We sell hand tools to garages, farm workshops and maintenance crews, who want one wrench in the pocket where they now carry a row of fixed spanners. We need a squeeze-to-fit adjustable wrench: two handles and a closed head that tightens round a hexagon nut as the hand squeezes.

1. It fits ISO 272 hexagons for M8, M10 and M12 (13, 16 and 18 mm across flats), the older 19 mm size, and inch heads from 1/2 to 3/4 inch (12.7 to 19.05 mm).
2. It goes over a nut on a long threaded rod, so the rod must be able to pass right through the head.
3. One hand closes it. It opens by itself when the hand relaxes.
4. The user can swing back for another stroke without lifting the head off the nut.
5. The thumb of the same hand can lock it at a size, so that it works like a ring spanner. Locked sizes are no more than 0.5 mm apart across flats.
6. Locked, it turns an oily nut with 35 N m. Final tightening of large bolts is left to a torque wrench.
7. Unlocked, a 200 N squeeze, 130 mm from the nut's centre, holds 10 N m.
8. The load must be spread well enough to spare the corners of ordinary nuts.
9. The head is no more than 14 mm thick, including anything that stands out of it, for nuts close to a wall or flange.
10. Open, it fits a storage tray pocket 230 mm long and 140 mm wide.
11. It weighs no more than 450 g.
12. It works with oily hands and in workshop dirt. Wiping it with an oily rag should be all the rust care it needs.
13. We expect to sell 50,000 a year. It is a middle-priced tool: it may cost more than a plain adjustable spanner, but it is not a premium product.

---

**What the nut does to the head**

The smallest nut, 12.7 mm across flats, sets the forces. Its flats are only 7.3 mm wide, so a jaw can push no more than about 3.5 mm from the middle of a flat. The choice is how many jaws share 35 N m. With two jaws each carries 17.5 N m. At a lever of 3.25 mm plus oily friction (0.1 × 6.35 mm), that is 17,500 / 3.9 = 4.5 kN beside one corner. Six jaws bring it down to 5,830 / 3.9 = 1.5 kN each. I take six, at 60 degrees.

The jaws are 6.5 mm wide. Fully closed, their faces stand 5.75 mm from the centre, where a hexagon's flat is 6.64 mm wide, so neighbours just miss each other.

**Turning about a hole**

A threaded rod has to pass through the head, so there can be no pivot in the middle. A pivot beside the head would carry the jaws' drive off centre and close them unevenly. Instead the inner handle ends in a ring with a 26.4 mm bore, lying between two outer plates. Two 3 mm studs and a 4.5 mm thrust pin run in concentric slots in it, so it turns about the nut. Six spiral slots in the same ring each drive a 3 mm pin, and each pin moves one jaw along a radial guide in the plates. The plates' opening is 24 mm; a 3/4 inch head measures 22 mm over its corners.

The jaws travel 4.4 mm for 25 degrees of handle swing, a cam slope of about 29 degrees. A cam shallow enough to hold by friction is the tempting alternative. At a slope of 0.15, even the 3.2 mm of travel that the brief's sizes need takes 21 mm of slot, or 65 degrees at the pins' radius. Six such slots don't fit in 60 degrees each, and no hand spans that swing. So the nut can push the jaws open, and the hand or a lock must resist.

A 200 N squeeze at 130 mm puts 26 N m on the ring, of which the return spring takes about 1 N m (31 N × 33 mm). The jaws move 10.1 mm per radian, so each gets 25,000 / (6 × 10.1) = 410 N before friction. That alone holds 6 × 410 × 3.9 = 9.6 N m on the smallest nut. Friction helps against opening, and I estimate about 13 N m.

**Jaws and plates**

Each jaw is a U that straddles the ring, so its pin is held on both sides. On the smallest nut the cam slopes 31 degrees, and without friction the pin carries 1,500 / cos 31° = 1,750 N: 1,750 / (2 × 7.07 mm²) = 124 MPa in shear. Flanges in front and behind hold the jaws in the plates; the short jaw has a large pin head in place of the front flange at its outer end. Four jaws taper and have a notched face. The other two have their pins 0.6 mm further out. One has a round eye about its pin, the other a short point and an 8 mm pin head.

The jaws' shapes suit metal injection moulding in 420 stainless, hardened. At 50,000 wrenches the moulds pay, even with the side cores that a slot crossed by a pin hole needs. The drive pins are cold-headed 42CrMo4 with a hard band for the cam. Their knurled ends stay soft and press into the jaws.

The plates are 2.5 mm C45, blanked, hardened to 45 HRC and blackened. The front one has 1 mm recesses milled into it, which let the jaws' flanges lie low. On a small nut the jaws have left much of their guides, and the twist on each jaw puts about 1 kN on a guide wall. The guides therefore end in 1.5 mm radii. The ring handle is blanked 4 mm thick and ground to 3.9 mm after hardening; its slots are milled and its teeth broached. Two small 316 stainless blocks, staked in the front plate, flank the side jaws and carry no load.

Shouldered rivets hold the plates 4.1 mm apart, so riveting can't pinch the ring. The studs and the lock pin are 23MnB4, left soft enough to upset; the three handle rivets are C10C. The thrust pin isn't riveted, so it can be hard.

**Locking between the teeth**

One pawl with steps of 0.5 mm across flats would need teeth at a pitch of 0.64 mm on the ring's rim. I use two pawls, half a pitch apart. The teeth then grow to a pitch of 1.02 mm, and one pawl or the other drops in every 0.4 mm. Each pawl has six teeth and is 1.95 mm thick. The rear pawl is also the thumb lever, and a sprung 2.5 mm ball, which is bought, holds it on or off.

At 35 N m the jaws put 6 × 1.5 kN × 10.1 mm = 91 N m on the ring without friction. I expect friction to leave about 66 N m, which is 2.5 kN at the teeth. The pawl in use sits off the middle, so about 65% of that goes into the nearer 3 mm tenon of the lock pin: 230 MPa in shear. The thrust pin takes the larger part of the ring's reaction to this force.

**Opening and holding**

A coil spring in the outer handle pushes a plunger against the inner handle's shoulder, with 10 N open and 35 N closed. A moulded PA6-GF30 spacer fills the handle, guides plunger and spring, houses the detent and stops the lever.

Each handle has a PP sleeve with a TPE grip moulded over it. Sleeve and grip go on the steel as one, so the shanks never widen toward their tips.

**Putting it together**

Studs, pins and rivets stand in the rear plate. The spacer goes on with its springs and ball, then the ring handle, plunger, lever, pawl and the small spring that presses the pawl into the teeth. The front plate, with its blocks already staked, closes the stack and the six rivets are set. Each jaw then enters through the opening and slides outward over the ring, and its pin is pressed in. The grips go on last.

**Check against the brief**

1. Sizes: met. With play, the jaws close to about 11.7 mm and open to at least 20.1 mm; 12.7 to 19.05 mm is asked.
2. Threaded rod: met; the head is open right through, and the open jaws leave 20.1 mm for a rod of at most 12.7 mm (1/2 inch).
3. One hand, opens by itself: the spring still has 10 N at full opening, but the reach is to be tested. The open grips span about 110 mm at 130 mm from the nut, which is wide for a small hand; near the head it is about 80 mm.
4. Swinging back on the nut: **missed for the largest sizes.** A nut's corners pass the open jaws only up to about 17 mm across flats. On 11/16 inch, 18 mm, 19 mm and 3/4 inch the head must be lifted off. A cure takes 1 mm more opening at each jaw. At this slope that is 5.7 degrees more swing, and at 125 + 15 = 140 mm the wrench would fill the tray's width. Before release the slots must instead run twice as steep where the jaws stand wider than any nut and nothing loads them, with room made for the jaws in ring and plates. That part then takes 4.26 degrees for 1.5 mm, where it now takes 2.84 for 0.5 mm, so the tests must cover 113 mm of reach, and whether the spring still opens the jaws there.
5. Lock: met on spacing, with 0.4 mm steps. Where a step is just missed, play can bring the slack on the nut to about 0.5 mm, more than a fixed spanner has. Thumb effort is to be tested.
6. 35 N m locked: to be tested. Strength against a harder pull: **missed.** I rate the tool at 39 N m as a maximum. There I estimate that the ratchet's roots yield locally, with a life of some 3,000 such loads on one size. The 0.73 mm walls beside the jaws' pin holes reach about their yield stress too; wider arms would need wider guides in the plates. The cam flanks and the thrust pin's flank dent a little and bed in. But 39 N m is only a 300 N pull at 130 mm, and if teeth, a jaw or the lock pin break under a harder one, the hand flies off the nut. Before release all three must be made strong enough for the hardest pull on the grip, which has to be worked out and tested; the head may grow. The model doesn't yet have this strengthening, nor the steeper slots and the room for the jaws (4).
7. 10 N m unlocked: to be tested. It rests on friction in the head to get from 9.6 to 10 N m, and for all its margin.
8. Sparing corners: six flats share the load; to be tested on real nuts.
9. Head thickness: met as drawn, 12.3 mm from the rear flanges to the large pin head, or 12.6 mm with the jaws' play, where 14 mm is allowed; to be checked again once the head is strengthened (6).
10. Tray: met, 201.5 × 125 mm in a pocket of 230 × 140 mm. The 1.4 degrees more swing add 150 × 0.025 = 4 mm at the grip's widest point, and 129 mm still fits.
11. Mass: met as drawn, 370 g of the 450 g allowed; to be weighed again with the stronger head.
12. Dirt and rust: to be tested. Nothing is sealed, the slots rely on grease, and the blackened steel relies on that oily rag. The tests must also show how the TPE holds in an oily hand, and whether oil swells it.
13. Price: not costed. The processes suit 50,000 a year, but the milled recesses and slots are the dear steps.

design.py (build123d, millimetres) builds the pieces and their assembly, and ends with product, the parts list, where each made piece names the folder of its shop programs. Its other words: bodies: what moves as one, the first standing still; joins: how the copies of a body hold; joints: a tree, each at 0 in the pose drawn; after: joints that move first; holds_by: the pair that keeps a setting, or hand, or load; stops: copies that meet at the end of a range; followers: pushed along until they touch; springs: their two ends; order: each copy with the way it comes from, and how far; show: about six seconds of the product at work; stands: false if it is held, hung or bolted down; pushed: stays until it is moved on; yearly: how many are made in a year; spec: the ratings, loads, sizes and flows of such a product.

FILE: design.py
from collections import namedtuple
from math import atan2, degrees

from build123d import *


Coil = namedtuple("Coil", "d wire coils length free")

# Flat pieces lie in XY about the middle of the opening, with +Z to the front. Corners are (x, y, radius).
centre_height = 174
plate_t = 2.5
inner_strip, inner_t = 4, 3.9  # ground flat after hardening
play = 0.1
gap = inner_t + 2 * play
face_z = gap / 2 + plate_t

# Jaws: they close from 20.3 to 11.7 across flats, play included, which takes the ISO 272 hexagons of M8 to M12.
open_r = 10.15
stroke = 4.4
swing = 25
jaw_angles = [-34 + 60 * k for k in range(6)]
jaw_w = 6.5
arm_w = 4.5
bridge = 2.4
flange_t, flange_play = 1.4, 0.15
root_r = 0.5
notch_w, notch_depth = 3.5, 1.2
pin_d, pin_hole, pin_lead = 3, 3.05, 0.25
drive_pin_l, blind_hole_top = 10, 4.3
knurl_l, knurl_tight = 2, 0.1  # each pin's soft knurl is pressed into its jaw's rear flange
pin_r, long_pin_r = 20.4, 21
pin_radii = [pin_r] * 4 + [long_pin_r] * 2
tail, tail_r = 2.3, 1.5  # the guides' round corners keep the plates from cracking
eye_d, eye_step_r, eye_nose_w = 8.6, 15, 5.5
eye_seat_d, eye_seat_depth = 5.4, 0.6
dark_head_d, dark_head_h = 4, 1
large_head_d, large_head_h = 8, 1.5
boss_l = 6  # under the large head; it stiffens the short jaw's wall round its pin
point_r, point_land = 15.5, 1

# Outer plates
opening_d = 24  # passes the corners of a 20 mm hexagon; round between the jaws
slide_play = 0.15  # in guides and slots
guide_w = arm_w + slide_play
mouth_w, mouth_r = jaw_w + 0.5, open_r + bridge + 0.3
point_notch = [(8.5, -8.4, 1.1), (17.5, 0, 1.1), (8.5, 8.4, 1.1)]  # a recess; its tip opens into the guide under the large head
rim_w, rib_w, rib_bevel = 3.2, 2, 0.4
edge_r = 0.4
recess_depth = 1
recess_corner = 1.1  # the cutter's radius
floor_t, floor_z = plate_t - recess_depth, face_z - recess_depth
arm_front = floor_z + flange_play
jaw_front, jaw_back = arm_front + flange_t, -face_z - flange_play - flange_t
eye_seat_z, large_head_z = jaw_front - eye_seat_depth, arm_front + recess_depth
head_corners = [(12, -55.3, 6), (12, -37.5, 10), (26, -8, 12), (27, 10, 8), (17.5, 23.5, 8), (-2, 28, 10),
                (-18.5, 21, 10), (-26.5, 7, 22), (-26.5, -14, 5), (-21.5, -19, 6), (-3, -61, 2), (-3, -63.4, 2)]

# Six shouldered rivets set the gap and tie the plates: two studs and the lock pin in the head, three under the grip.
rivet_d, rivet_tenon, rivet_head_d = 4.5, 3, 4.2  # set flush and black like the plates
stud_d, stud_tenon, stud_head_d = 3, 2, 2.8  # likewise
rivet_places = [(-18.5, -68), (-18.5, -112), (-21, -154)]  # in the outer handle's frame
stud_places = [(pin_r + 1.4, a - 22.5) for a in jaw_angles[1:4:2]]  # radius, angle
thrust_place = (24.5, -118)

# Shanks and grips, each in its handle's own frame, running toward -Y
outer_frame, inner_frame = Rot(Z=25), Rot(Z=-5.5)
outer_mouth, inner_mouth = -61, -68
outer_shank = [(-29.5, -58, 0), (-29.5, -174, 4), (-17.5, -168, 12), (-12.5, -154, 35), (-12.5, -58, 0)]
inner_contour = [(-50, -62, 0), (-50, -76, 100), (-51, -98, 300), (-49, -135, 60), (-52, -155, 40),
                 (-46.5, -172, 12), (-36, -178.5, 3), (-36, -62, 0)]
inner_shank = [inner_contour[0], (-50, -98, 100), (-48.5, -165, 20), *inner_contour[-3:]]  # it only narrows, so that its grip slides on
collar_l, lip_r, draft_angle = 6, 0.5, 1
sleeve_wall, sleeve_edge = 1.2, 2
sleeve_l = 12  # the hard sleeve runs on under the grip's mouth
grip_wall, grip_edge = 2.4, 4.2
sleeve_tight, grip_tight = 0.04, 0.15  # each side, on the steel

# Inner handle
ring_r, ring_bore_r, ring_fillet = 25.8, 13.2, 4.2
shoulder_corners = [(-40.7, -47.8, 10), (-11.3, -39.6, 2), (-14.5, -15, 0), (-12, 17, 0), (-20, 17, 1.5), (-54.5, -36.5, 14)]
shoulder_hole_at, shoulder_hole_d = (-18.5, -31.5), 5
cam_w = pin_d + slide_play
stud_slots = [(*place, stud_d + slide_play) for place in stud_places] + [(*thrust_place, rivet_d + slide_play)]  # their ends are the stops

# Lock: a ratchet on the ring's rim. The lever's teeth and those of the pawl on top of it stand half a pitch apart,
# so that one or the other drops in at every 0.4 mm across flats. Both are sprung, and the load draws them in.
lock_step, pawl_teeth, ring_teeth = 0.4, 6, 17
tooth_pitch = lock_step * swing / stroke
tooth_lean, tooth_h, tooth_r = 0.15, 1, 0.1
first_lock = 1  # degrees of swing
lock_at, nose_angle = Vector(4.4, -30.1), -51
lock_throw, pawl_lead = 10.5, 3.5  # degrees; going off, the lever turns by the lead before it lifts the pawl
pawl_t, hub_r = 1.95, 3.5
nose_ramp, nose_flank = (1.6, -54), (2, 4)  # length, and lean from the ring's radius
# About the lock pin, with the lock off
pawl_seat_y, heel_face = -1.4, [(2.5, -5.6), (1.6, -3.5)]
pawl_corners = [(10.4, pawl_seat_y, 1), (1, pawl_seat_y, 0), (*heel_face[1], 0), (*heel_face[0], 0.3),
                (0.3, -5.6, 0.8), (-1.5, 0, 0), (0, 3.2, 0)]
crest, crest_flank = Vector(3.4, -11), 41  # the detent's ball lies on one side of this crest or the other
flank_end = crest + Vector(1.2, 0).rotate(Axis.Z, crest_flank)
thumb_corners = [(crest.X, crest.Y, 0.3), (flank_end.X, flank_end.Y, 0.5), (4.6, -8, 0.5), (12.4, -8, 2.6), (14.2, -2.7, 2.6),
                 (9, -2.7, 5), (3.4, -2.1, 0.3), (*heel_face[1], 0), (*heel_face[0], 0), (2.2, -10.4, 0.3)]
lever_web = [(1, -2.6), heel_face[0], (11, -5.6), (11, 0), (hub_r, 0)]
ball_d, ball_play = 2.5, 0.1
ball_at = lock_at + crest + Vector(0.35, -ball_d / 2).rotate(Axis.Z, crest_flank)
pawl_spring_x = 6.5

# Springs: outside, wire, active coils, fitted length, free length
return_spring = Coil(3.8, 0.7, 48, 55, 61)  # 10 N open, 35 N closed
detent_spring = Coil(ball_d, 0.4, 10, 8, 10.7)  # 7.5 N, for 5 to 8 N at the thumb
pawl_spring = Coil(1.8, 0.2, 9, 5, 7)  # 0.9 N

# Plunger and spacer, in the outer handle's frame
channel_x, channel_w, stem_end = -24.5, 4.1, -83
guide_rod_d, guide_rod_l = 2.1, 39  # keeps the spring straight while the handle is open for assembly
plunger_t, plunger_travel = return_spring.d, 14.5
plunger_corners = [(channel_x - plunger_t / 2, stem_end, 0.4), (channel_x + plunger_t / 2, stem_end, 0.4),
                   (channel_x + plunger_t / 2, -34, 2), (-32.2, -29.7, 1), (-29.2, -38, 0.5), (-33.2, -45.5, 2.8),
                   (channel_x - plunger_t / 2, -45.3, 0.5)]
spacer_top = [(channel_x, -45, 0), (channel_x, outer_mouth + 0.5, 0), (outer_shank[0][0], outer_mouth + 0.5, 0)]
spacer_finger = [head_corners[0], (12, -38.1, 0.3), (10.7, -38.1, 0.3), (10.7, -41, 0.3), (6.5, -41.4, 0.5)]  # about the opening

# Guide blocks: they flank the two side jaws and carry no load
block_l, block_w, block_h = 10.2, 4, 1.1
block_r, block_side, block_corner = 16.8, 5, 0.7
pad_l, pad_h = 4, 1.7
peg_d, peg_hole, peg_head_d = stud_tenon, stud_tenon + play, stud_head_d
taper = degrees(atan2((jaw_w - arm_w) / 2, pin_r + tail - open_r))
block_places = [Rot(Z=a) * Pos(block_r, block_side * side) * Rot(Z=-taper * side) for a, side in ((jaw_angles[0], -1), (jaw_angles[3], 1))]

BEYOND = 80
FROM_X = (Align.MIN, Align.CENTER)
ON_Z = (Align.CENTER, Align.CENTER, Align.MIN)


def polar(radius, angle):
    return Vector(radius, 0).rotate(Axis.Z, angle)


stud_points = [polar(*place) for place in stud_places]
thrust_at = polar(*thrust_place)
rivet_points = [(outer_frame * Pos(p)).position for p in rivet_places]


def placed(place, corners):
    return [(*tuple((place * Pos(x, y)).position)[:2], *rest) for x, y, *rest in corners]


def rounded(corners):
    with BuildSketch(mode=Mode.PRIVATE) as outline:
        Polygon(*[corner[:2] for corner in corners], align=None)
        for x, y, radius in corners:
            if radius:
                fillet(outline.vertices().sort_by_distance((x, y, 0))[0], radius)
    return outline.sketch


def plate_outline():
    return rounded(head_corners + placed(outer_frame, outer_shank))


def plate_window():
    """The opening with its six radial guides."""
    with BuildSketch(mode=Mode.PRIVATE) as window:
        Circle(opening_d / 2)
        for r, angle in zip(pin_radii, jaw_angles):
            with Locations(Rot(Z=angle)):
                Rectangle(mouth_r, mouth_w, align=FROM_X)
                RectangleRounded(r + tail + 2 * play, guide_w, tail_r, align=FROM_X)
        for amount in (root_r, -2 * root_r, root_r):
            offset(amount=amount)
    return window.sketch


def recesses():
    """Four fields between rim and ribs, then the short jaw's notch and the eye jaw's round-ended bed."""
    with BuildSketch(mode=Mode.PRIVATE) as fields:
        offset(rounded([(*head_corners[1][:2], 0), *head_corners[2:9]]), -rim_w)
        for place, side in zip(block_places, (-1, 1)):
            with Locations(place * Pos(0, side * (block_w + play + BEYOND) / 2)):
                Rectangle(BEYOND, BEYOND, mode=Mode.SUBTRACT)
        with PolarLocations(0, 3, jaw_angles[0] + 30, 180):
            Rectangle(BEYOND, rib_w, align=FROM_X, mode=Mode.SUBTRACT)
        Circle(open_r - 1, mode=Mode.SUBTRACT)
        offset(amount=-recess_corner)
        offset(amount=recess_corner)
    with BuildSketch(mode=Mode.PRIVATE) as bed:
        SlotCenterPoint(polar((open_r + long_pin_r) / 2, jaw_angles[5]), polar(long_pin_r, jaw_angles[5]), eye_d + 6 * play)
    return [*fields.faces(), Rot(Z=jaw_angles[4]) * rounded(point_notch).face(), bed.face()]


def slot_path(radius, fall, angle):
    """The middle of a slot in the ring, which falls evenly over its angle."""
    return Edge.make_three_point_arc(*[polar(radius - fall * f, -angle * f) for f in (0, 0.5, 1)])


def outer_plate(outside, stud_face):
    """Outside and stud face are the places of the faces in which the rivets are sunk."""
    with BuildPart(mode=Mode.PRIVATE) as plate:
        with BuildSketch():
            add(plate_outline())
            add(plate_window(), mode=Mode.SUBTRACT)
            with Locations(thrust_at):
                Circle((rivet_tenon + play) / 2, mode=Mode.SUBTRACT)
        extrude(amount=plate_t)
        fillet(plate.faces().filter_by(Plane.XY).sort_by_distance(outside.position)[0].outer_wire().edges(), edge_r)
        with Locations(*[Pos(p) * outside for p in (lock_at, *rivet_points)]):
            CounterSinkHole((rivet_tenon + play) / 2, rivet_head_d / 2, counter_sink_angle=90)
        with Locations(*[Pos(p) * stud_face for p in stud_points]):
            CounterSinkHole((stud_tenon + play) / 2, stud_head_d / 2, counter_sink_angle=90)
    return plate.part


def make_front_plate():
    with BuildPart() as plate:
        add(outer_plate(Pos(Z=plate_t), Pos(Z=floor_t)))
        with BuildSketch(Plane.XY.offset(plate_t)):
            add(recesses())
        extrude(amount=-recess_depth, mode=Mode.SUBTRACT)
        with BuildSketch(Plane.XY.offset(plate_t - rib_bevel)):
            add(recesses())
        extrude(amount=rib_bevel, taper=-45, mode=Mode.SUBTRACT)
        with Locations(*[place * Rot(X=180) for place in block_places]):
            CounterSinkHole(peg_hole / 2, peg_head_d / 2, counter_sink_angle=90)
    return plate.part


def make_rear_plate():
    return outer_plate(Rot(X=180), Rot(X=180))


def tooth_row(angle, count):
    """Roots and tips of the ring's teeth in turn, rising in angle to a last root."""
    roots = [angle - tooth_pitch * k for k in range(count)][::-1]
    return [p for a in roots for p in (polar(ring_r, a), polar(ring_r + tooth_h, a + tooth_lean))][:-1]


def ratchet():
    first, *teeth, last = tooth_row(nose_angle - first_lock + tooth_pitch, ring_teeth + 1)
    return rounded([(0, 0, 0), (first.X, first.Y, 0), *[(p.X, p.Y, tooth_r) for p in teeth], (last.X, last.Y, 0)])


def inner_outline():
    with BuildSketch(mode=Mode.PRIVATE) as outline:
        add(rounded(shoulder_corners + placed(inner_frame, inner_shank)))
        Circle(ring_r)
        fillet(outline.vertices().sort_by_distance((shoulder_corners[1][0], -ring_r, 0))[0], ring_fillet)
    return outline.sketch


def make_inner_handle():
    with BuildPart() as handle:
        extrude(inner_outline(), inner_t / 2, both=True)
        fillet(handle.edges().filter_by(Plane.XY), edge_r)
        extrude(ratchet(), inner_t / 2, both=True)
        with BuildSketch():
            Circle(ring_bore_r)
            with Locations(shoulder_hole_at):
                Circle(shoulder_hole_d / 2)
            for r, angle in zip(pin_radii, jaw_angles):
                SlotArc(slot_path(r, stroke, swing), cam_w, rotation=angle)
            for r, angle, width in stud_slots:
                SlotArc(slot_path(r, 0, swing), width, rotation=angle)
        extrude(amount=inner_t, both=True, mode=Mode.SUBTRACT)
    return handle.part


def jaw_body(reach):
    """A U that straddles the cam ring, with a flange behind the rear plate. X runs outward from the gripping face."""
    with BuildPart(mode=Mode.PRIVATE) as body:
        with BuildSketch(Plane.XY.offset(jaw_back)) as tee:
            Rectangle(bridge, jaw_w, align=FROM_X)
            Rectangle(reach + tail, arm_w, align=FROM_X)
            fillet(tee.vertices().group_by(Axis.X)[-1], tail_r)
            fillet(tee.vertices().group_by(Axis.X)[1].filter_by(lambda v: abs(v.Y) < guide_w / 2), root_r)
        extrude(amount=arm_front - jaw_back)
        with BuildSketch(Plane.XY.offset(jaw_back)):
            Rectangle(reach, jaw_w, align=FROM_X)
            with Locations((reach, 0)):
                Circle(jaw_w / 2)
        extrude(amount=flange_t)
        with BuildSketch(Plane.XZ), Locations((bridge, 0)):
            RectangleRounded(BEYOND, gap, root_r, align=FROM_X)
        extrude(amount=jaw_w, both=True, mode=Mode.SUBTRACT)
    return body.part


def make_tapered_jaw():
    reach = pin_r - open_r
    with BuildPart() as jaw:
        add(jaw_body(reach))
        with BuildSketch(Plane.XY.offset(jaw_front)):
            add(rounded([(0, -jaw_w / 2, 0), (reach + tail, -arm_w / 2, root_r), (reach + tail, arm_w / 2, root_r), (0, jaw_w / 2, 0)]))
        extrude(amount=-flange_t)
        with BuildSketch():
            Polygon((0, -notch_w / 2), (notch_depth, 0), (0, notch_w / 2), align=None)
        extrude(amount=jaw_back, both=True, mode=Mode.SUBTRACT)
        with Locations(Pos(reach, 0, jaw_back) * Rot(X=180)):
            CounterSinkHole(pin_hole / 2, pin_hole / 2 + pin_lead, blind_hole_top - jaw_back, 90)
    return jaw.part


def make_eye_jaw():
    reach, step, side = long_pin_r - open_r, eye_step_r - open_r, jaw_w / 2 - eye_nose_w
    with BuildPart() as jaw:
        add(jaw_body(reach))
        with BuildSketch(Plane.XY.offset(jaw_front)):
            Polygon((0, side), (step, side), (step, -eye_d / 2), (reach, -eye_d / 2), (reach, eye_d / 2), (0, jaw_w / 2), align=None)
            with Locations((reach, 0)):
                Circle(eye_d / 2)
        extrude(amount=-flange_t)
        with Locations((reach, 0, jaw_front)):
            Hole(eye_seat_d / 2, eye_seat_depth)
            CounterBoreHole((pin_d - knurl_tight) / 2, pin_hole / 2, jaw_front - jaw_back - knurl_l)
    return jaw.part


def make_short_jaw():
    reach = long_pin_r - open_r
    with BuildPart() as jaw:
        add(jaw_body(reach))
        with BuildSketch(Plane.XY.offset(jaw_front)):
            Polygon((0, -jaw_w / 2), (point_land, -jaw_w / 2), (point_r - open_r, 0), (point_land, jaw_w / 2), (0, jaw_w / 2), align=None)
        extrude(amount=-flange_t)
        with BuildSketch(Plane.XY.offset(arm_front)), Locations((reach + tail - boss_l, 0)):
            RectangleRounded(boss_l, arm_w, tail_r, align=FROM_X)
        extrude(amount=large_head_z - arm_front)
        with Locations((reach, 0, jaw_front)):
            CounterBoreHole((pin_d - knurl_tight) / 2, pin_hole / 2, jaw_front - jaw_back - knurl_l)
    return jaw.part


def headed(head_d, head_h, head_z):
    """A jaw's pin with its head on the front; its knurled tip ends flush with the jaw's back."""
    with BuildPart() as pin:
        with Locations((0, 0, head_z)):
            Cylinder(head_d / 2, head_h, align=ON_Z)
        fillet(pin.edges().sort_by(Axis.Z)[-1], 0.4 * head_h)
        with Locations((0, 0, jaw_back)):
            Cylinder(pin_d / 2, head_z - jaw_back, align=ON_Z)
        chamfer(pin.edges().sort_by(Axis.Z)[0], pin_lead)
    return pin.part


def make_large_pin():
    return headed(large_head_d, large_head_h, large_head_z)


def make_dark_pin():
    return headed(dark_head_d, dark_head_h, eye_seat_z)


def make_drive_pin():
    with BuildPart() as pin:
        with Locations((0, 0, jaw_back)):
            Cylinder(pin_d / 2, drive_pin_l, align=ON_Z)
            Cylinder((pin_hole + knurl_tight) / 2, knurl_l, align=ON_Z)
        chamfer(pin.edges().sort_by(Axis.Z)[-1], pin_lead)
    return pin.part


def make_thrust_pin():
    """Hard all over. Its shoulder traps it between the plates, where it is free to roll."""
    with BuildPart() as pin:
        Cylinder(rivet_d / 2, inner_t)
        Cylinder(rivet_tenon / 2, 2 * face_z)
    return pin.part


def shouldered(d, tenon, head_d, front_z):
    """A rivet whose shoulder fills the gap; both tenons are upset flush in the plates."""
    sink = (head_d - tenon) / 2
    with BuildPart() as rivet:
        Cylinder(d / 2, gap)
        with Locations((0, 0, -face_z)):
            Cylinder(tenon / 2, face_z + front_z, align=ON_Z)
        with Locations((0, 0, -face_z), Pos(Z=front_z) * Rot(X=180)):
            Cone(head_d / 2, tenon / 2, sink, align=ON_Z)
    return rivet.part


def make_stud():
    return shouldered(stud_d, stud_tenon, stud_head_d, floor_z)


def make_rivet():
    return shouldered(rivet_d, rivet_tenon, rivet_head_d, face_z)


def make_lock_pin():
    """The handle's rivet in boron steel, for the lock's thrust."""
    return make_rivet()


def pegged_block(peg_l):
    with BuildPart(mode=Mode.PRIVATE) as block:
        with BuildSketch():
            RectangleRounded(block_l, block_w, block_corner)
        extrude(amount=pad_h)
        with Locations((-pad_l, 0, block_h)):
            Box(block_l, block_w, pad_h, align=ON_Z, mode=Mode.SUBTRACT)
        with Locations((0, 0, -peg_l)):
            Cylinder(peg_d / 2, peg_l, align=ON_Z)
    return block.part


def make_guide_block():
    with BuildPart() as block:
        add(pegged_block(floor_t))
        with Locations((0, 0, -floor_t)):
            Cone(peg_head_d / 2, peg_d / 2, (peg_head_d - peg_d) / 2, align=ON_Z)
    return block.part


def pawl_outline(angle, lift):
    """Hub and arm; the teeth fit the ring's from that angle back, when the arm is turned in by its lift."""
    row = tooth_row(angle, pawl_teeth)
    ramp, flank = [p + polar(length, angle + lean) for p, (length, lean) in ((row[0], nose_ramp), (row[-1], nose_flank))]
    nose = [(ramp.X, ramp.Y, root_r), *[(p.X, p.Y, tooth_r) for p in row], (flank.X, flank.Y, root_r)]
    with BuildSketch(mode=Mode.PRIVATE) as outline:
        add(rounded((placed(Rot(Z=-lift) * Pos(-lock_at), nose) + pawl_corners)[::-1]))
        Circle(hub_r)
        Circle((rivet_d + play) / 2, mode=Mode.SUBTRACT)
    return outline.sketch


def make_pawl():
    with BuildPart() as pawl:
        extrude(pawl_outline(nose_angle - tooth_pitch / 2, lock_throw - pawl_lead), pawl_t)
    return pawl.part


def make_lock_lever():
    """The rear pawl. Its thumb piece rises beside the front one, holds that one's spring, and lifts it by the heel."""
    with BuildPart() as lever:
        with BuildSketch():
            add(pawl_outline(nose_angle, lock_throw))
            Polygon(*lever_web, align=None)
        extrude(amount=-pawl_t)
        with BuildSketch():
            add(rounded(thumb_corners))
        extrude(amount=pawl_t, both=True)
        with BuildSketch(), Locations((pawl_spring_x, pawl_seat_y)):
            Rectangle(pawl_spring.d + 2 * play, 2 * pawl_spring.length)
        extrude(amount=pawl_t, mode=Mode.SUBTRACT)
    return lever.part


def make_detent_ball():
    return Sphere(ball_d / 2)


def coil(spring):
    with BuildPart() as tube:
        Cylinder(spring.d / 2, spring.length, align=ON_Z)
        Hole(spring.d / 2 - spring.wire)
    return tube.part


def make_spring():
    return coil(return_spring)


def make_detent_spring():
    return coil(detent_spring)


def make_pawl_spring():
    return coil(pawl_spring)


def make_plunger():
    with BuildPart() as plunger:
        extrude(rounded(plunger_corners), plunger_t / 2, both=True)
    return plunger.part


UP_Y = Rot(X=-90)
spring_seat = outer_frame * Pos(channel_x, stem_end - return_spring.length) * UP_Y
detent_seat = Pos(ball_at) * Pos(0, -ball_d / 2 - detent_spring.length) * UP_Y
pawl_seat = Pos(lock_at) * Pos(pawl_spring_x, pawl_seat_y - pawl_spring.length, pawl_t / 2) * UP_Y


def detent_bore(length):
    return detent_seat * Cylinder((ball_d + ball_play) / 2, length, align=ON_Z, mode=Mode.PRIVATE)


def make_spacer():
    """Fills the outer handle, guides plunger and spring, holds the detent, and stops the lock lever."""
    with BuildPart() as spacer:
        with BuildSketch():
            add(rounded(placed(outer_frame, spacer_top + outer_shank[1:-1]) + spacer_finger))
            with Locations(outer_frame * Pos(channel_x, stem_end - return_spring.length)):
                Rectangle(channel_w, 2 * return_spring.length, align=(Align.CENTER, Align.MIN), mode=Mode.SUBTRACT)
            with Locations(*rivet_points):
                Circle((rivet_d + 2 * play) / 2, mode=Mode.SUBTRACT)
        extrude(amount=gap / 2, both=True)
        with Locations(spring_seat):
            Cylinder(guide_rod_d / 2, guide_rod_l, align=ON_Z)
        add(detent_bore(2 * detent_spring.length), mode=Mode.SUBTRACT)
    return spacer.part


def layer(contour, thickness, wall, edge, mouth):
    """A shank grown by a wall all round, with rounded edges, cut square at its mouth."""
    with BuildPart(mode=Mode.PRIVATE) as body:
        with BuildSketch():
            add(rounded(contour))
            offset(amount=wall)
        extrude(amount=thickness / 2 + wall, taper=draft_angle)
        mirror(about=Plane.XY)
        split(bisect_by=Plane.XZ.offset(-mouth))
        fillet([e for e in body.edges().filter_by(Plane.XY) if e.center().Y < mouth - 1 and abs(e.center().Z) > wall], edge)
        fillet(body.faces().sort_by(Axis.Y)[-1].edges(), lip_r)
    return body.part

def socket(shank, thickness, tight):
    with BuildPart(mode=Mode.PRIVATE) as core:
        with BuildSketch():
            add(rounded(shank))
            offset(amount=-tight)
        extrude(amount=thickness / 2 - tight, both=True)
    return core.part


def collar(shank, thickness, mouth):
    return split(layer(shank, thickness, sleeve_wall, sleeve_edge, mouth), Plane.XZ.offset(sleeve_l - mouth), Keep.BOTTOM, mode=Mode.PRIVATE)


def sleeve(shank, thickness, mouth):
    """The hard ring at a grip's mouth, pressed on the steel; the outer one also holds the plunger's channel shut."""
    with BuildPart() as hard:
        add(collar(shank, thickness, mouth))
        add(socket(shank, thickness, sleeve_tight), mode=Mode.SUBTRACT)
    return hard.part

def grip(contour, shank, thickness, mouth):
    """Moulded over its sleeve on a core; the two are then stretched on the shank as one."""
    with BuildPart() as soft:
        add(layer(contour, thickness, grip_wall, grip_edge, mouth - collar_l))
        add([socket(shank, thickness, grip_tight), collar(shank, thickness, mouth)], mode=Mode.SUBTRACT)
    return soft.part


def make_outer_sleeve():
    return sleeve(outer_shank, 2 * face_z, outer_mouth)


def make_inner_sleeve():
    return sleeve(inner_shank, inner_t, inner_mouth)


def make_outer_grip():
    return grip(outer_shank, outer_shank, 2 * face_z, outer_mouth)


def make_inner_grip():
    return grip(inner_contour, inner_shank, inner_t, inner_mouth)


upright = Location((0, 0, centre_height), (90, 0, 0))
outer, inner = upright * outer_frame, upright * inner_frame
radial = [upright * Rot(Z=a) for a in jaw_angles]
pivot = upright * Pos(lock_at)

if __name__ == "__main__":
    tapered_jaw, drive_pin, block = make_tapered_jaw(), make_drive_pin(), make_guide_block()
    stud, rivet = make_stud(), make_rivet()
    assembly = Compound(children=[
        upright * Pos(Z=-face_z) * make_rear_plate(),  # Rear plate-1
        upright * Pos(Z=gap / 2) * make_front_plate(),  # Front plate-1
        upright * make_inner_handle(),  # Inner handle-1
        *[place * Pos(open_r, 0) * tapered_jaw for place in radial[:4]],  # Tapered jaw
        radial[4] * Pos(open_r, 0) * make_short_jaw(),  # Short jaw-1
        radial[5] * Pos(open_r, 0) * make_eye_jaw(),  # Eye jaw-1
        *[place * Pos(pin_r, 0) * drive_pin for place in radial[:4]],  # Drive pin
        radial[4] * Pos(long_pin_r, 0) * make_large_pin(),  # Large pin-1
        radial[5] * Pos(long_pin_r, 0) * make_dark_pin(),  # Dark pin-1
        *[upright * place * Pos(Z=floor_z) * block for place in block_places],  # Guide block
        *[upright * Pos(p) * stud for p in stud_points],  # Stud
        pivot * make_lock_pin(),  # Lock pin-1
        upright * Pos(thrust_at) * make_thrust_pin(),  # Thrust pin-1
        *[upright * Pos(p) * rivet for p in rivet_points],  # Rivet
        pivot * make_lock_lever(),  # Lock lever-1
        pivot * Pos(Z=play / 2) * make_pawl(),  # Pawl-1
        upright * pawl_seat * make_pawl_spring(),  # Pawl spring-1
        upright * Pos(ball_at) * make_detent_ball(),  # Detent ball-1
        upright * detent_seat * make_detent_spring(),  # Detent spring-1
        upright * make_spacer(),  # Spacer-1
        outer * make_plunger(),  # Plunger-1
        upright * spring_seat * make_spring(),  # Spring-1
        outer * make_outer_sleeve(),  # Outer sleeve-1
        outer * make_outer_grip(),  # Outer grip-1
        inner * make_inner_sleeve(),  # Inner sleeve-1
        inner * make_inner_grip(),  # Inner grip-1
    ])


def point(place, x=0, y=0, z=0):
    return list((place * Pos(x, y, z)).position)


def way(place, x, y):
    return list((place * Pos(x, y)).position - place.position)


def seated(copy, seat, spring, fixed, moving):
    return {"copy": copy, "from": [fixed, point(upright * seat)], "to": [moving, point(upright * seat, z=spring.length)]}


FRONT, BACK, UP = [0, -1, 0], [0, 1, 0], [0, 0, 1]
jaws = [f"Tapered jaw-{k}" for k in (1, 2, 3, 4)] + ["Short jaw-1", "Eye jaw-1"]
pins = [f"Drive pin-{k}" for k in (1, 2, 3, 4)] + ["Large pin-1", "Dark pin-1"]
slides = [f"jaw {k}" for k in range(1, 7)]
rivets = ["Stud-1", "Stud-2", "Lock pin-1", "Rivet-1", "Rivet-2", "Rivet-3"]
blocks = ["Guide block-1", "Guide block-2"]
lever_swings = [first_lock + tooth_pitch * k for k in range(ring_teeth - pawl_teeth)]
made = {
    "Rear plate": ("steel C45", "blackened steel"),
    "Front plate": ("steel C45", "blackened steel"),
    "Inner handle": ("steel C45", "blackened steel"),
    "Tapered jaw": ("stainless steel 420", "stainless steel"),
    "Short jaw": ("stainless steel 420", "stainless steel"),
    "Eye jaw": ("stainless steel 420", "stainless steel"),
    "Guide block": ("stainless steel 316", "stainless steel"),
    "Drive pin": ("alloy steel 42CrMo4", "blackened steel"),
    "Large pin": ("alloy steel 42CrMo4", "nickel"),
    "Dark pin": ("alloy steel 42CrMo4", "blackened steel"),
    "Stud": ("bolt steel 23MnB4", "blackened steel"),
    "Lock pin": ("bolt steel 23MnB4", "blackened steel"),
    "Thrust pin": ("alloy steel 42CrMo4", "blackened steel"),
    "Rivet": ("cold-heading steel C10C", "blackened steel"),
    "Lock lever": ("stainless steel 420", "stainless steel"),
    "Pawl": ("stainless steel 420", "stainless steel"),
    "Plunger": ("stainless steel 420", "stainless steel"),
    "Spring": ("spring steel", "spring steel"),
    "Detent spring": ("spring steel", "spring steel"),
    "Pawl spring": ("spring steel", "spring steel"),
    "Spacer": ("PA6-GF30", "black plastic"),
    "Outer sleeve": ("PP", "#c8322d plastic"),
    "Inner sleeve": ("PP", "#c8322d plastic"),
    "Outer grip": ("TPE", "#38393c rubber"),
    "Inner grip": ("TPE", "#38393c rubber"),
}
pieces = {name: {"folder": name.lower().replace(" ", "_"), "material": material, "finish": finish} for name, (material, finish) in made.items()}
for name in ("Guide block", "Stud", "Lock pin", "Rivet"):
    pieces[name]["set"] = True

product = {
    "name": "Six-jaw squeeze wrench with lock",
    "yearly": 50000,
    "stands": False,
    "pieces": {**pieces, "Detent ball": {"bought": f"BALL {ball_d}"}},
    "bodies": {
        "outer handle": ["Rear plate-1", "Front plate-1"],
        "inner handle": ["Inner handle-1", "Inner sleeve-1", "Inner grip-1"],
        "plunger": ["Plunger-1"],
        "lock lever": ["Lock lever-1"],
        "pawl": ["Pawl-1"],
        "ball": ["Detent ball-1"],
        **{slide: copies for slide, *copies in zip(slides, jaws, pins)},
    },
    "joins": [
        *[[pin, jaw, "press"] for pin, jaw in zip(pins, jaws)],
        *[[name, "Front plate-1", "stake"] for name in blocks],
        *[[name, plate, "stake"] for name in rivets for plate in ("Front plate-1", "Rear plate-1")],
        *[[name, plate, "press"] for name in ("Outer sleeve-1", "Outer grip-1") for plate in ("Front plate-1", "Rear plate-1")],
        *[[name, "Inner handle-1", "press"] for name in ("Inner sleeve-1", "Inner grip-1")],
        ["Outer grip-1", "Outer sleeve-1", "overmould"],
        ["Inner grip-1", "Inner sleeve-1", "overmould"],
    ],
    "joints": [
        {"name": "squeeze", "type": "hinge", "on": "outer handle", "moves": "inner handle", "at": point(upright), "axis": FRONT, "range": [0, swing]},
        *[{"name": slide, "type": "slide", "on": "outer handle", "moves": slide, "at": point(place, r), "axis": way(place, -1, 0), "range": [0, stroke]}
          for slide, place, r in zip(slides, radial, pin_radii)],
        {"name": "plunger", "type": "slide", "on": "outer handle", "moves": "plunger", "at": point(outer, channel_x, stem_end), "axis": way(outer, 0, -1), "range": [0, plunger_travel]},
        # The lever drops in at each of the lever_swings, and the pawl between them; one is named
        {"name": "lock", "type": "hinge", "on": "outer handle", "moves": "lock lever", "at": point(pivot), "axis": FRONT,
         "range": [0, lock_throw], "after": {"squeeze": lever_swings[5] + 0.1}, "holds_by": ["Detent ball-1", "Lock lever-1"]},
        {"name": "pawl", "type": "hinge", "on": "lock lever", "moves": "pawl", "at": point(pivot), "axis": FRONT, "range": [-2 * pawl_lead, 0]},
        {"name": "detent", "type": "slide", "on": "outer handle", "moves": "ball", "at": point(upright * Pos(ball_at)), "axis": UP, "range": [-0.3, 0.6]},
    ],
    "stops": [
        *[{"joint": "squeeze", "at": end, "between": ["Inner handle-1", "Thrust pin-1"]} for end in (0, swing)],
        {"joint": "lock", "at": 0, "between": ["Lock lever-1", "Spacer-1"]},
        {"joint": "lock", "at": lock_throw, "between": ["Lock lever-1", "Inner handle-1"]},
        {"joint": "pawl", "at": 0, "between": ["Pawl-1", "Lock lever-1"]},
    ],
    "followers": [
        *[{"joint": slide, "between": [pin, "Inner handle-1"], "pushed": True} for slide, pin in zip(slides, pins)],
        {"joint": "plunger", "between": ["Plunger-1", "Inner handle-1"], "toward": -1},
        {"joint": "pawl", "between": ["Pawl-1", "Inner handle-1"], "toward": 1},
        {"joint": "detent", "between": ["Detent ball-1", "Lock lever-1"], "toward": 1},
    ],
    "springs": [
        seated("Spring-1", spring_seat, return_spring, "outer handle", "plunger"),
        seated("Detent spring-1", detent_seat, detent_spring, "outer handle", "ball"),
        seated("Pawl spring-1", pawl_seat, pawl_spring, "lock lever", "pawl"),
    ],
    "order": [
        {"put": ["Rear plate-1"]},
        {"put": [*rivets, "Thrust pin-1"], "from": FRONT, "travel": 15},
        {"group": "spacer", "steps": [
            {"put": ["Spacer-1"]},
            {"put": ["Spring-1"], "path": [way(outer, 0, guide_rod_l + 1), [0, -10, 0]]},
            {"put": ["Detent spring-1"], "from": UP, "travel": 20},
            {"put": ["Detent ball-1"], "from": UP, "travel": 10},
        ]},
        {"put": ["@spacer"], "from": FRONT, "travel": 15},
        *[{"put": [name], "from": FRONT, "travel": 15} for name in ("Inner handle-1", "Plunger-1", "Lock lever-1", "Pawl-1", "Pawl spring-1")],
        {"group": "front", "steps": [{"put": ["Front plate-1"]}, {"put": blocks, "from": FRONT, "travel": 10}]},
        {"put": ["@front"], "from": FRONT, "travel": 20},
        *[{"put": [jaw], "path": [way(place, -opening_d / 2, 0), [0, -20, 0]]} for jaw, place in zip(jaws, radial)],
        {"put": pins[:4], "from": BACK, "travel": 20},
        {"put": pins[4:], "from": FRONT, "travel": 20},
        *[step for side, frame in (("Outer", outer), ("Inner", inner)) for step in (
            {"group": side, "steps": [{"put": [f"{side} sleeve-1"]}, {"put": [f"{side} grip-1"], "from": way(frame, 0, -1), "travel": 20}]},
            {"put": [f"@{side}"], "from": way(frame, 0, -1), "travel": 120})],
    ],
    "show": [
        {"move": {"squeeze": lever_swings[-2]}, "seconds": 1.6},
        {"move": {"lock": lock_throw}, "seconds": 0.6},
        {"move": {"lock": 0}, "seconds": 0.6},
        {"move": {"squeeze": 0}, "seconds": 1.2},
        {"move": {"squeeze": lever_swings[5]}, "seconds": 1},
        {"move": {"squeeze": 0}, "seconds": 1},
    ],
    "spec": {
        "work": [{"drive": "squeeze", "by": "hand", "out": "jaw 1", "travel": 4.3, "newtons": 290}],  # each jaw, from 200 N at 130 mm
        "loads": [
            {"joint": "squeeze", "newtons": 400},
            {"joint": "squeeze", "newton_metres": 74},  # what 39 N m on an oily nut puts through jaws, pins and cams into the lock
        ],
        "size": [125, 13.8, 201.5],
        "grams": 370,
    },
}
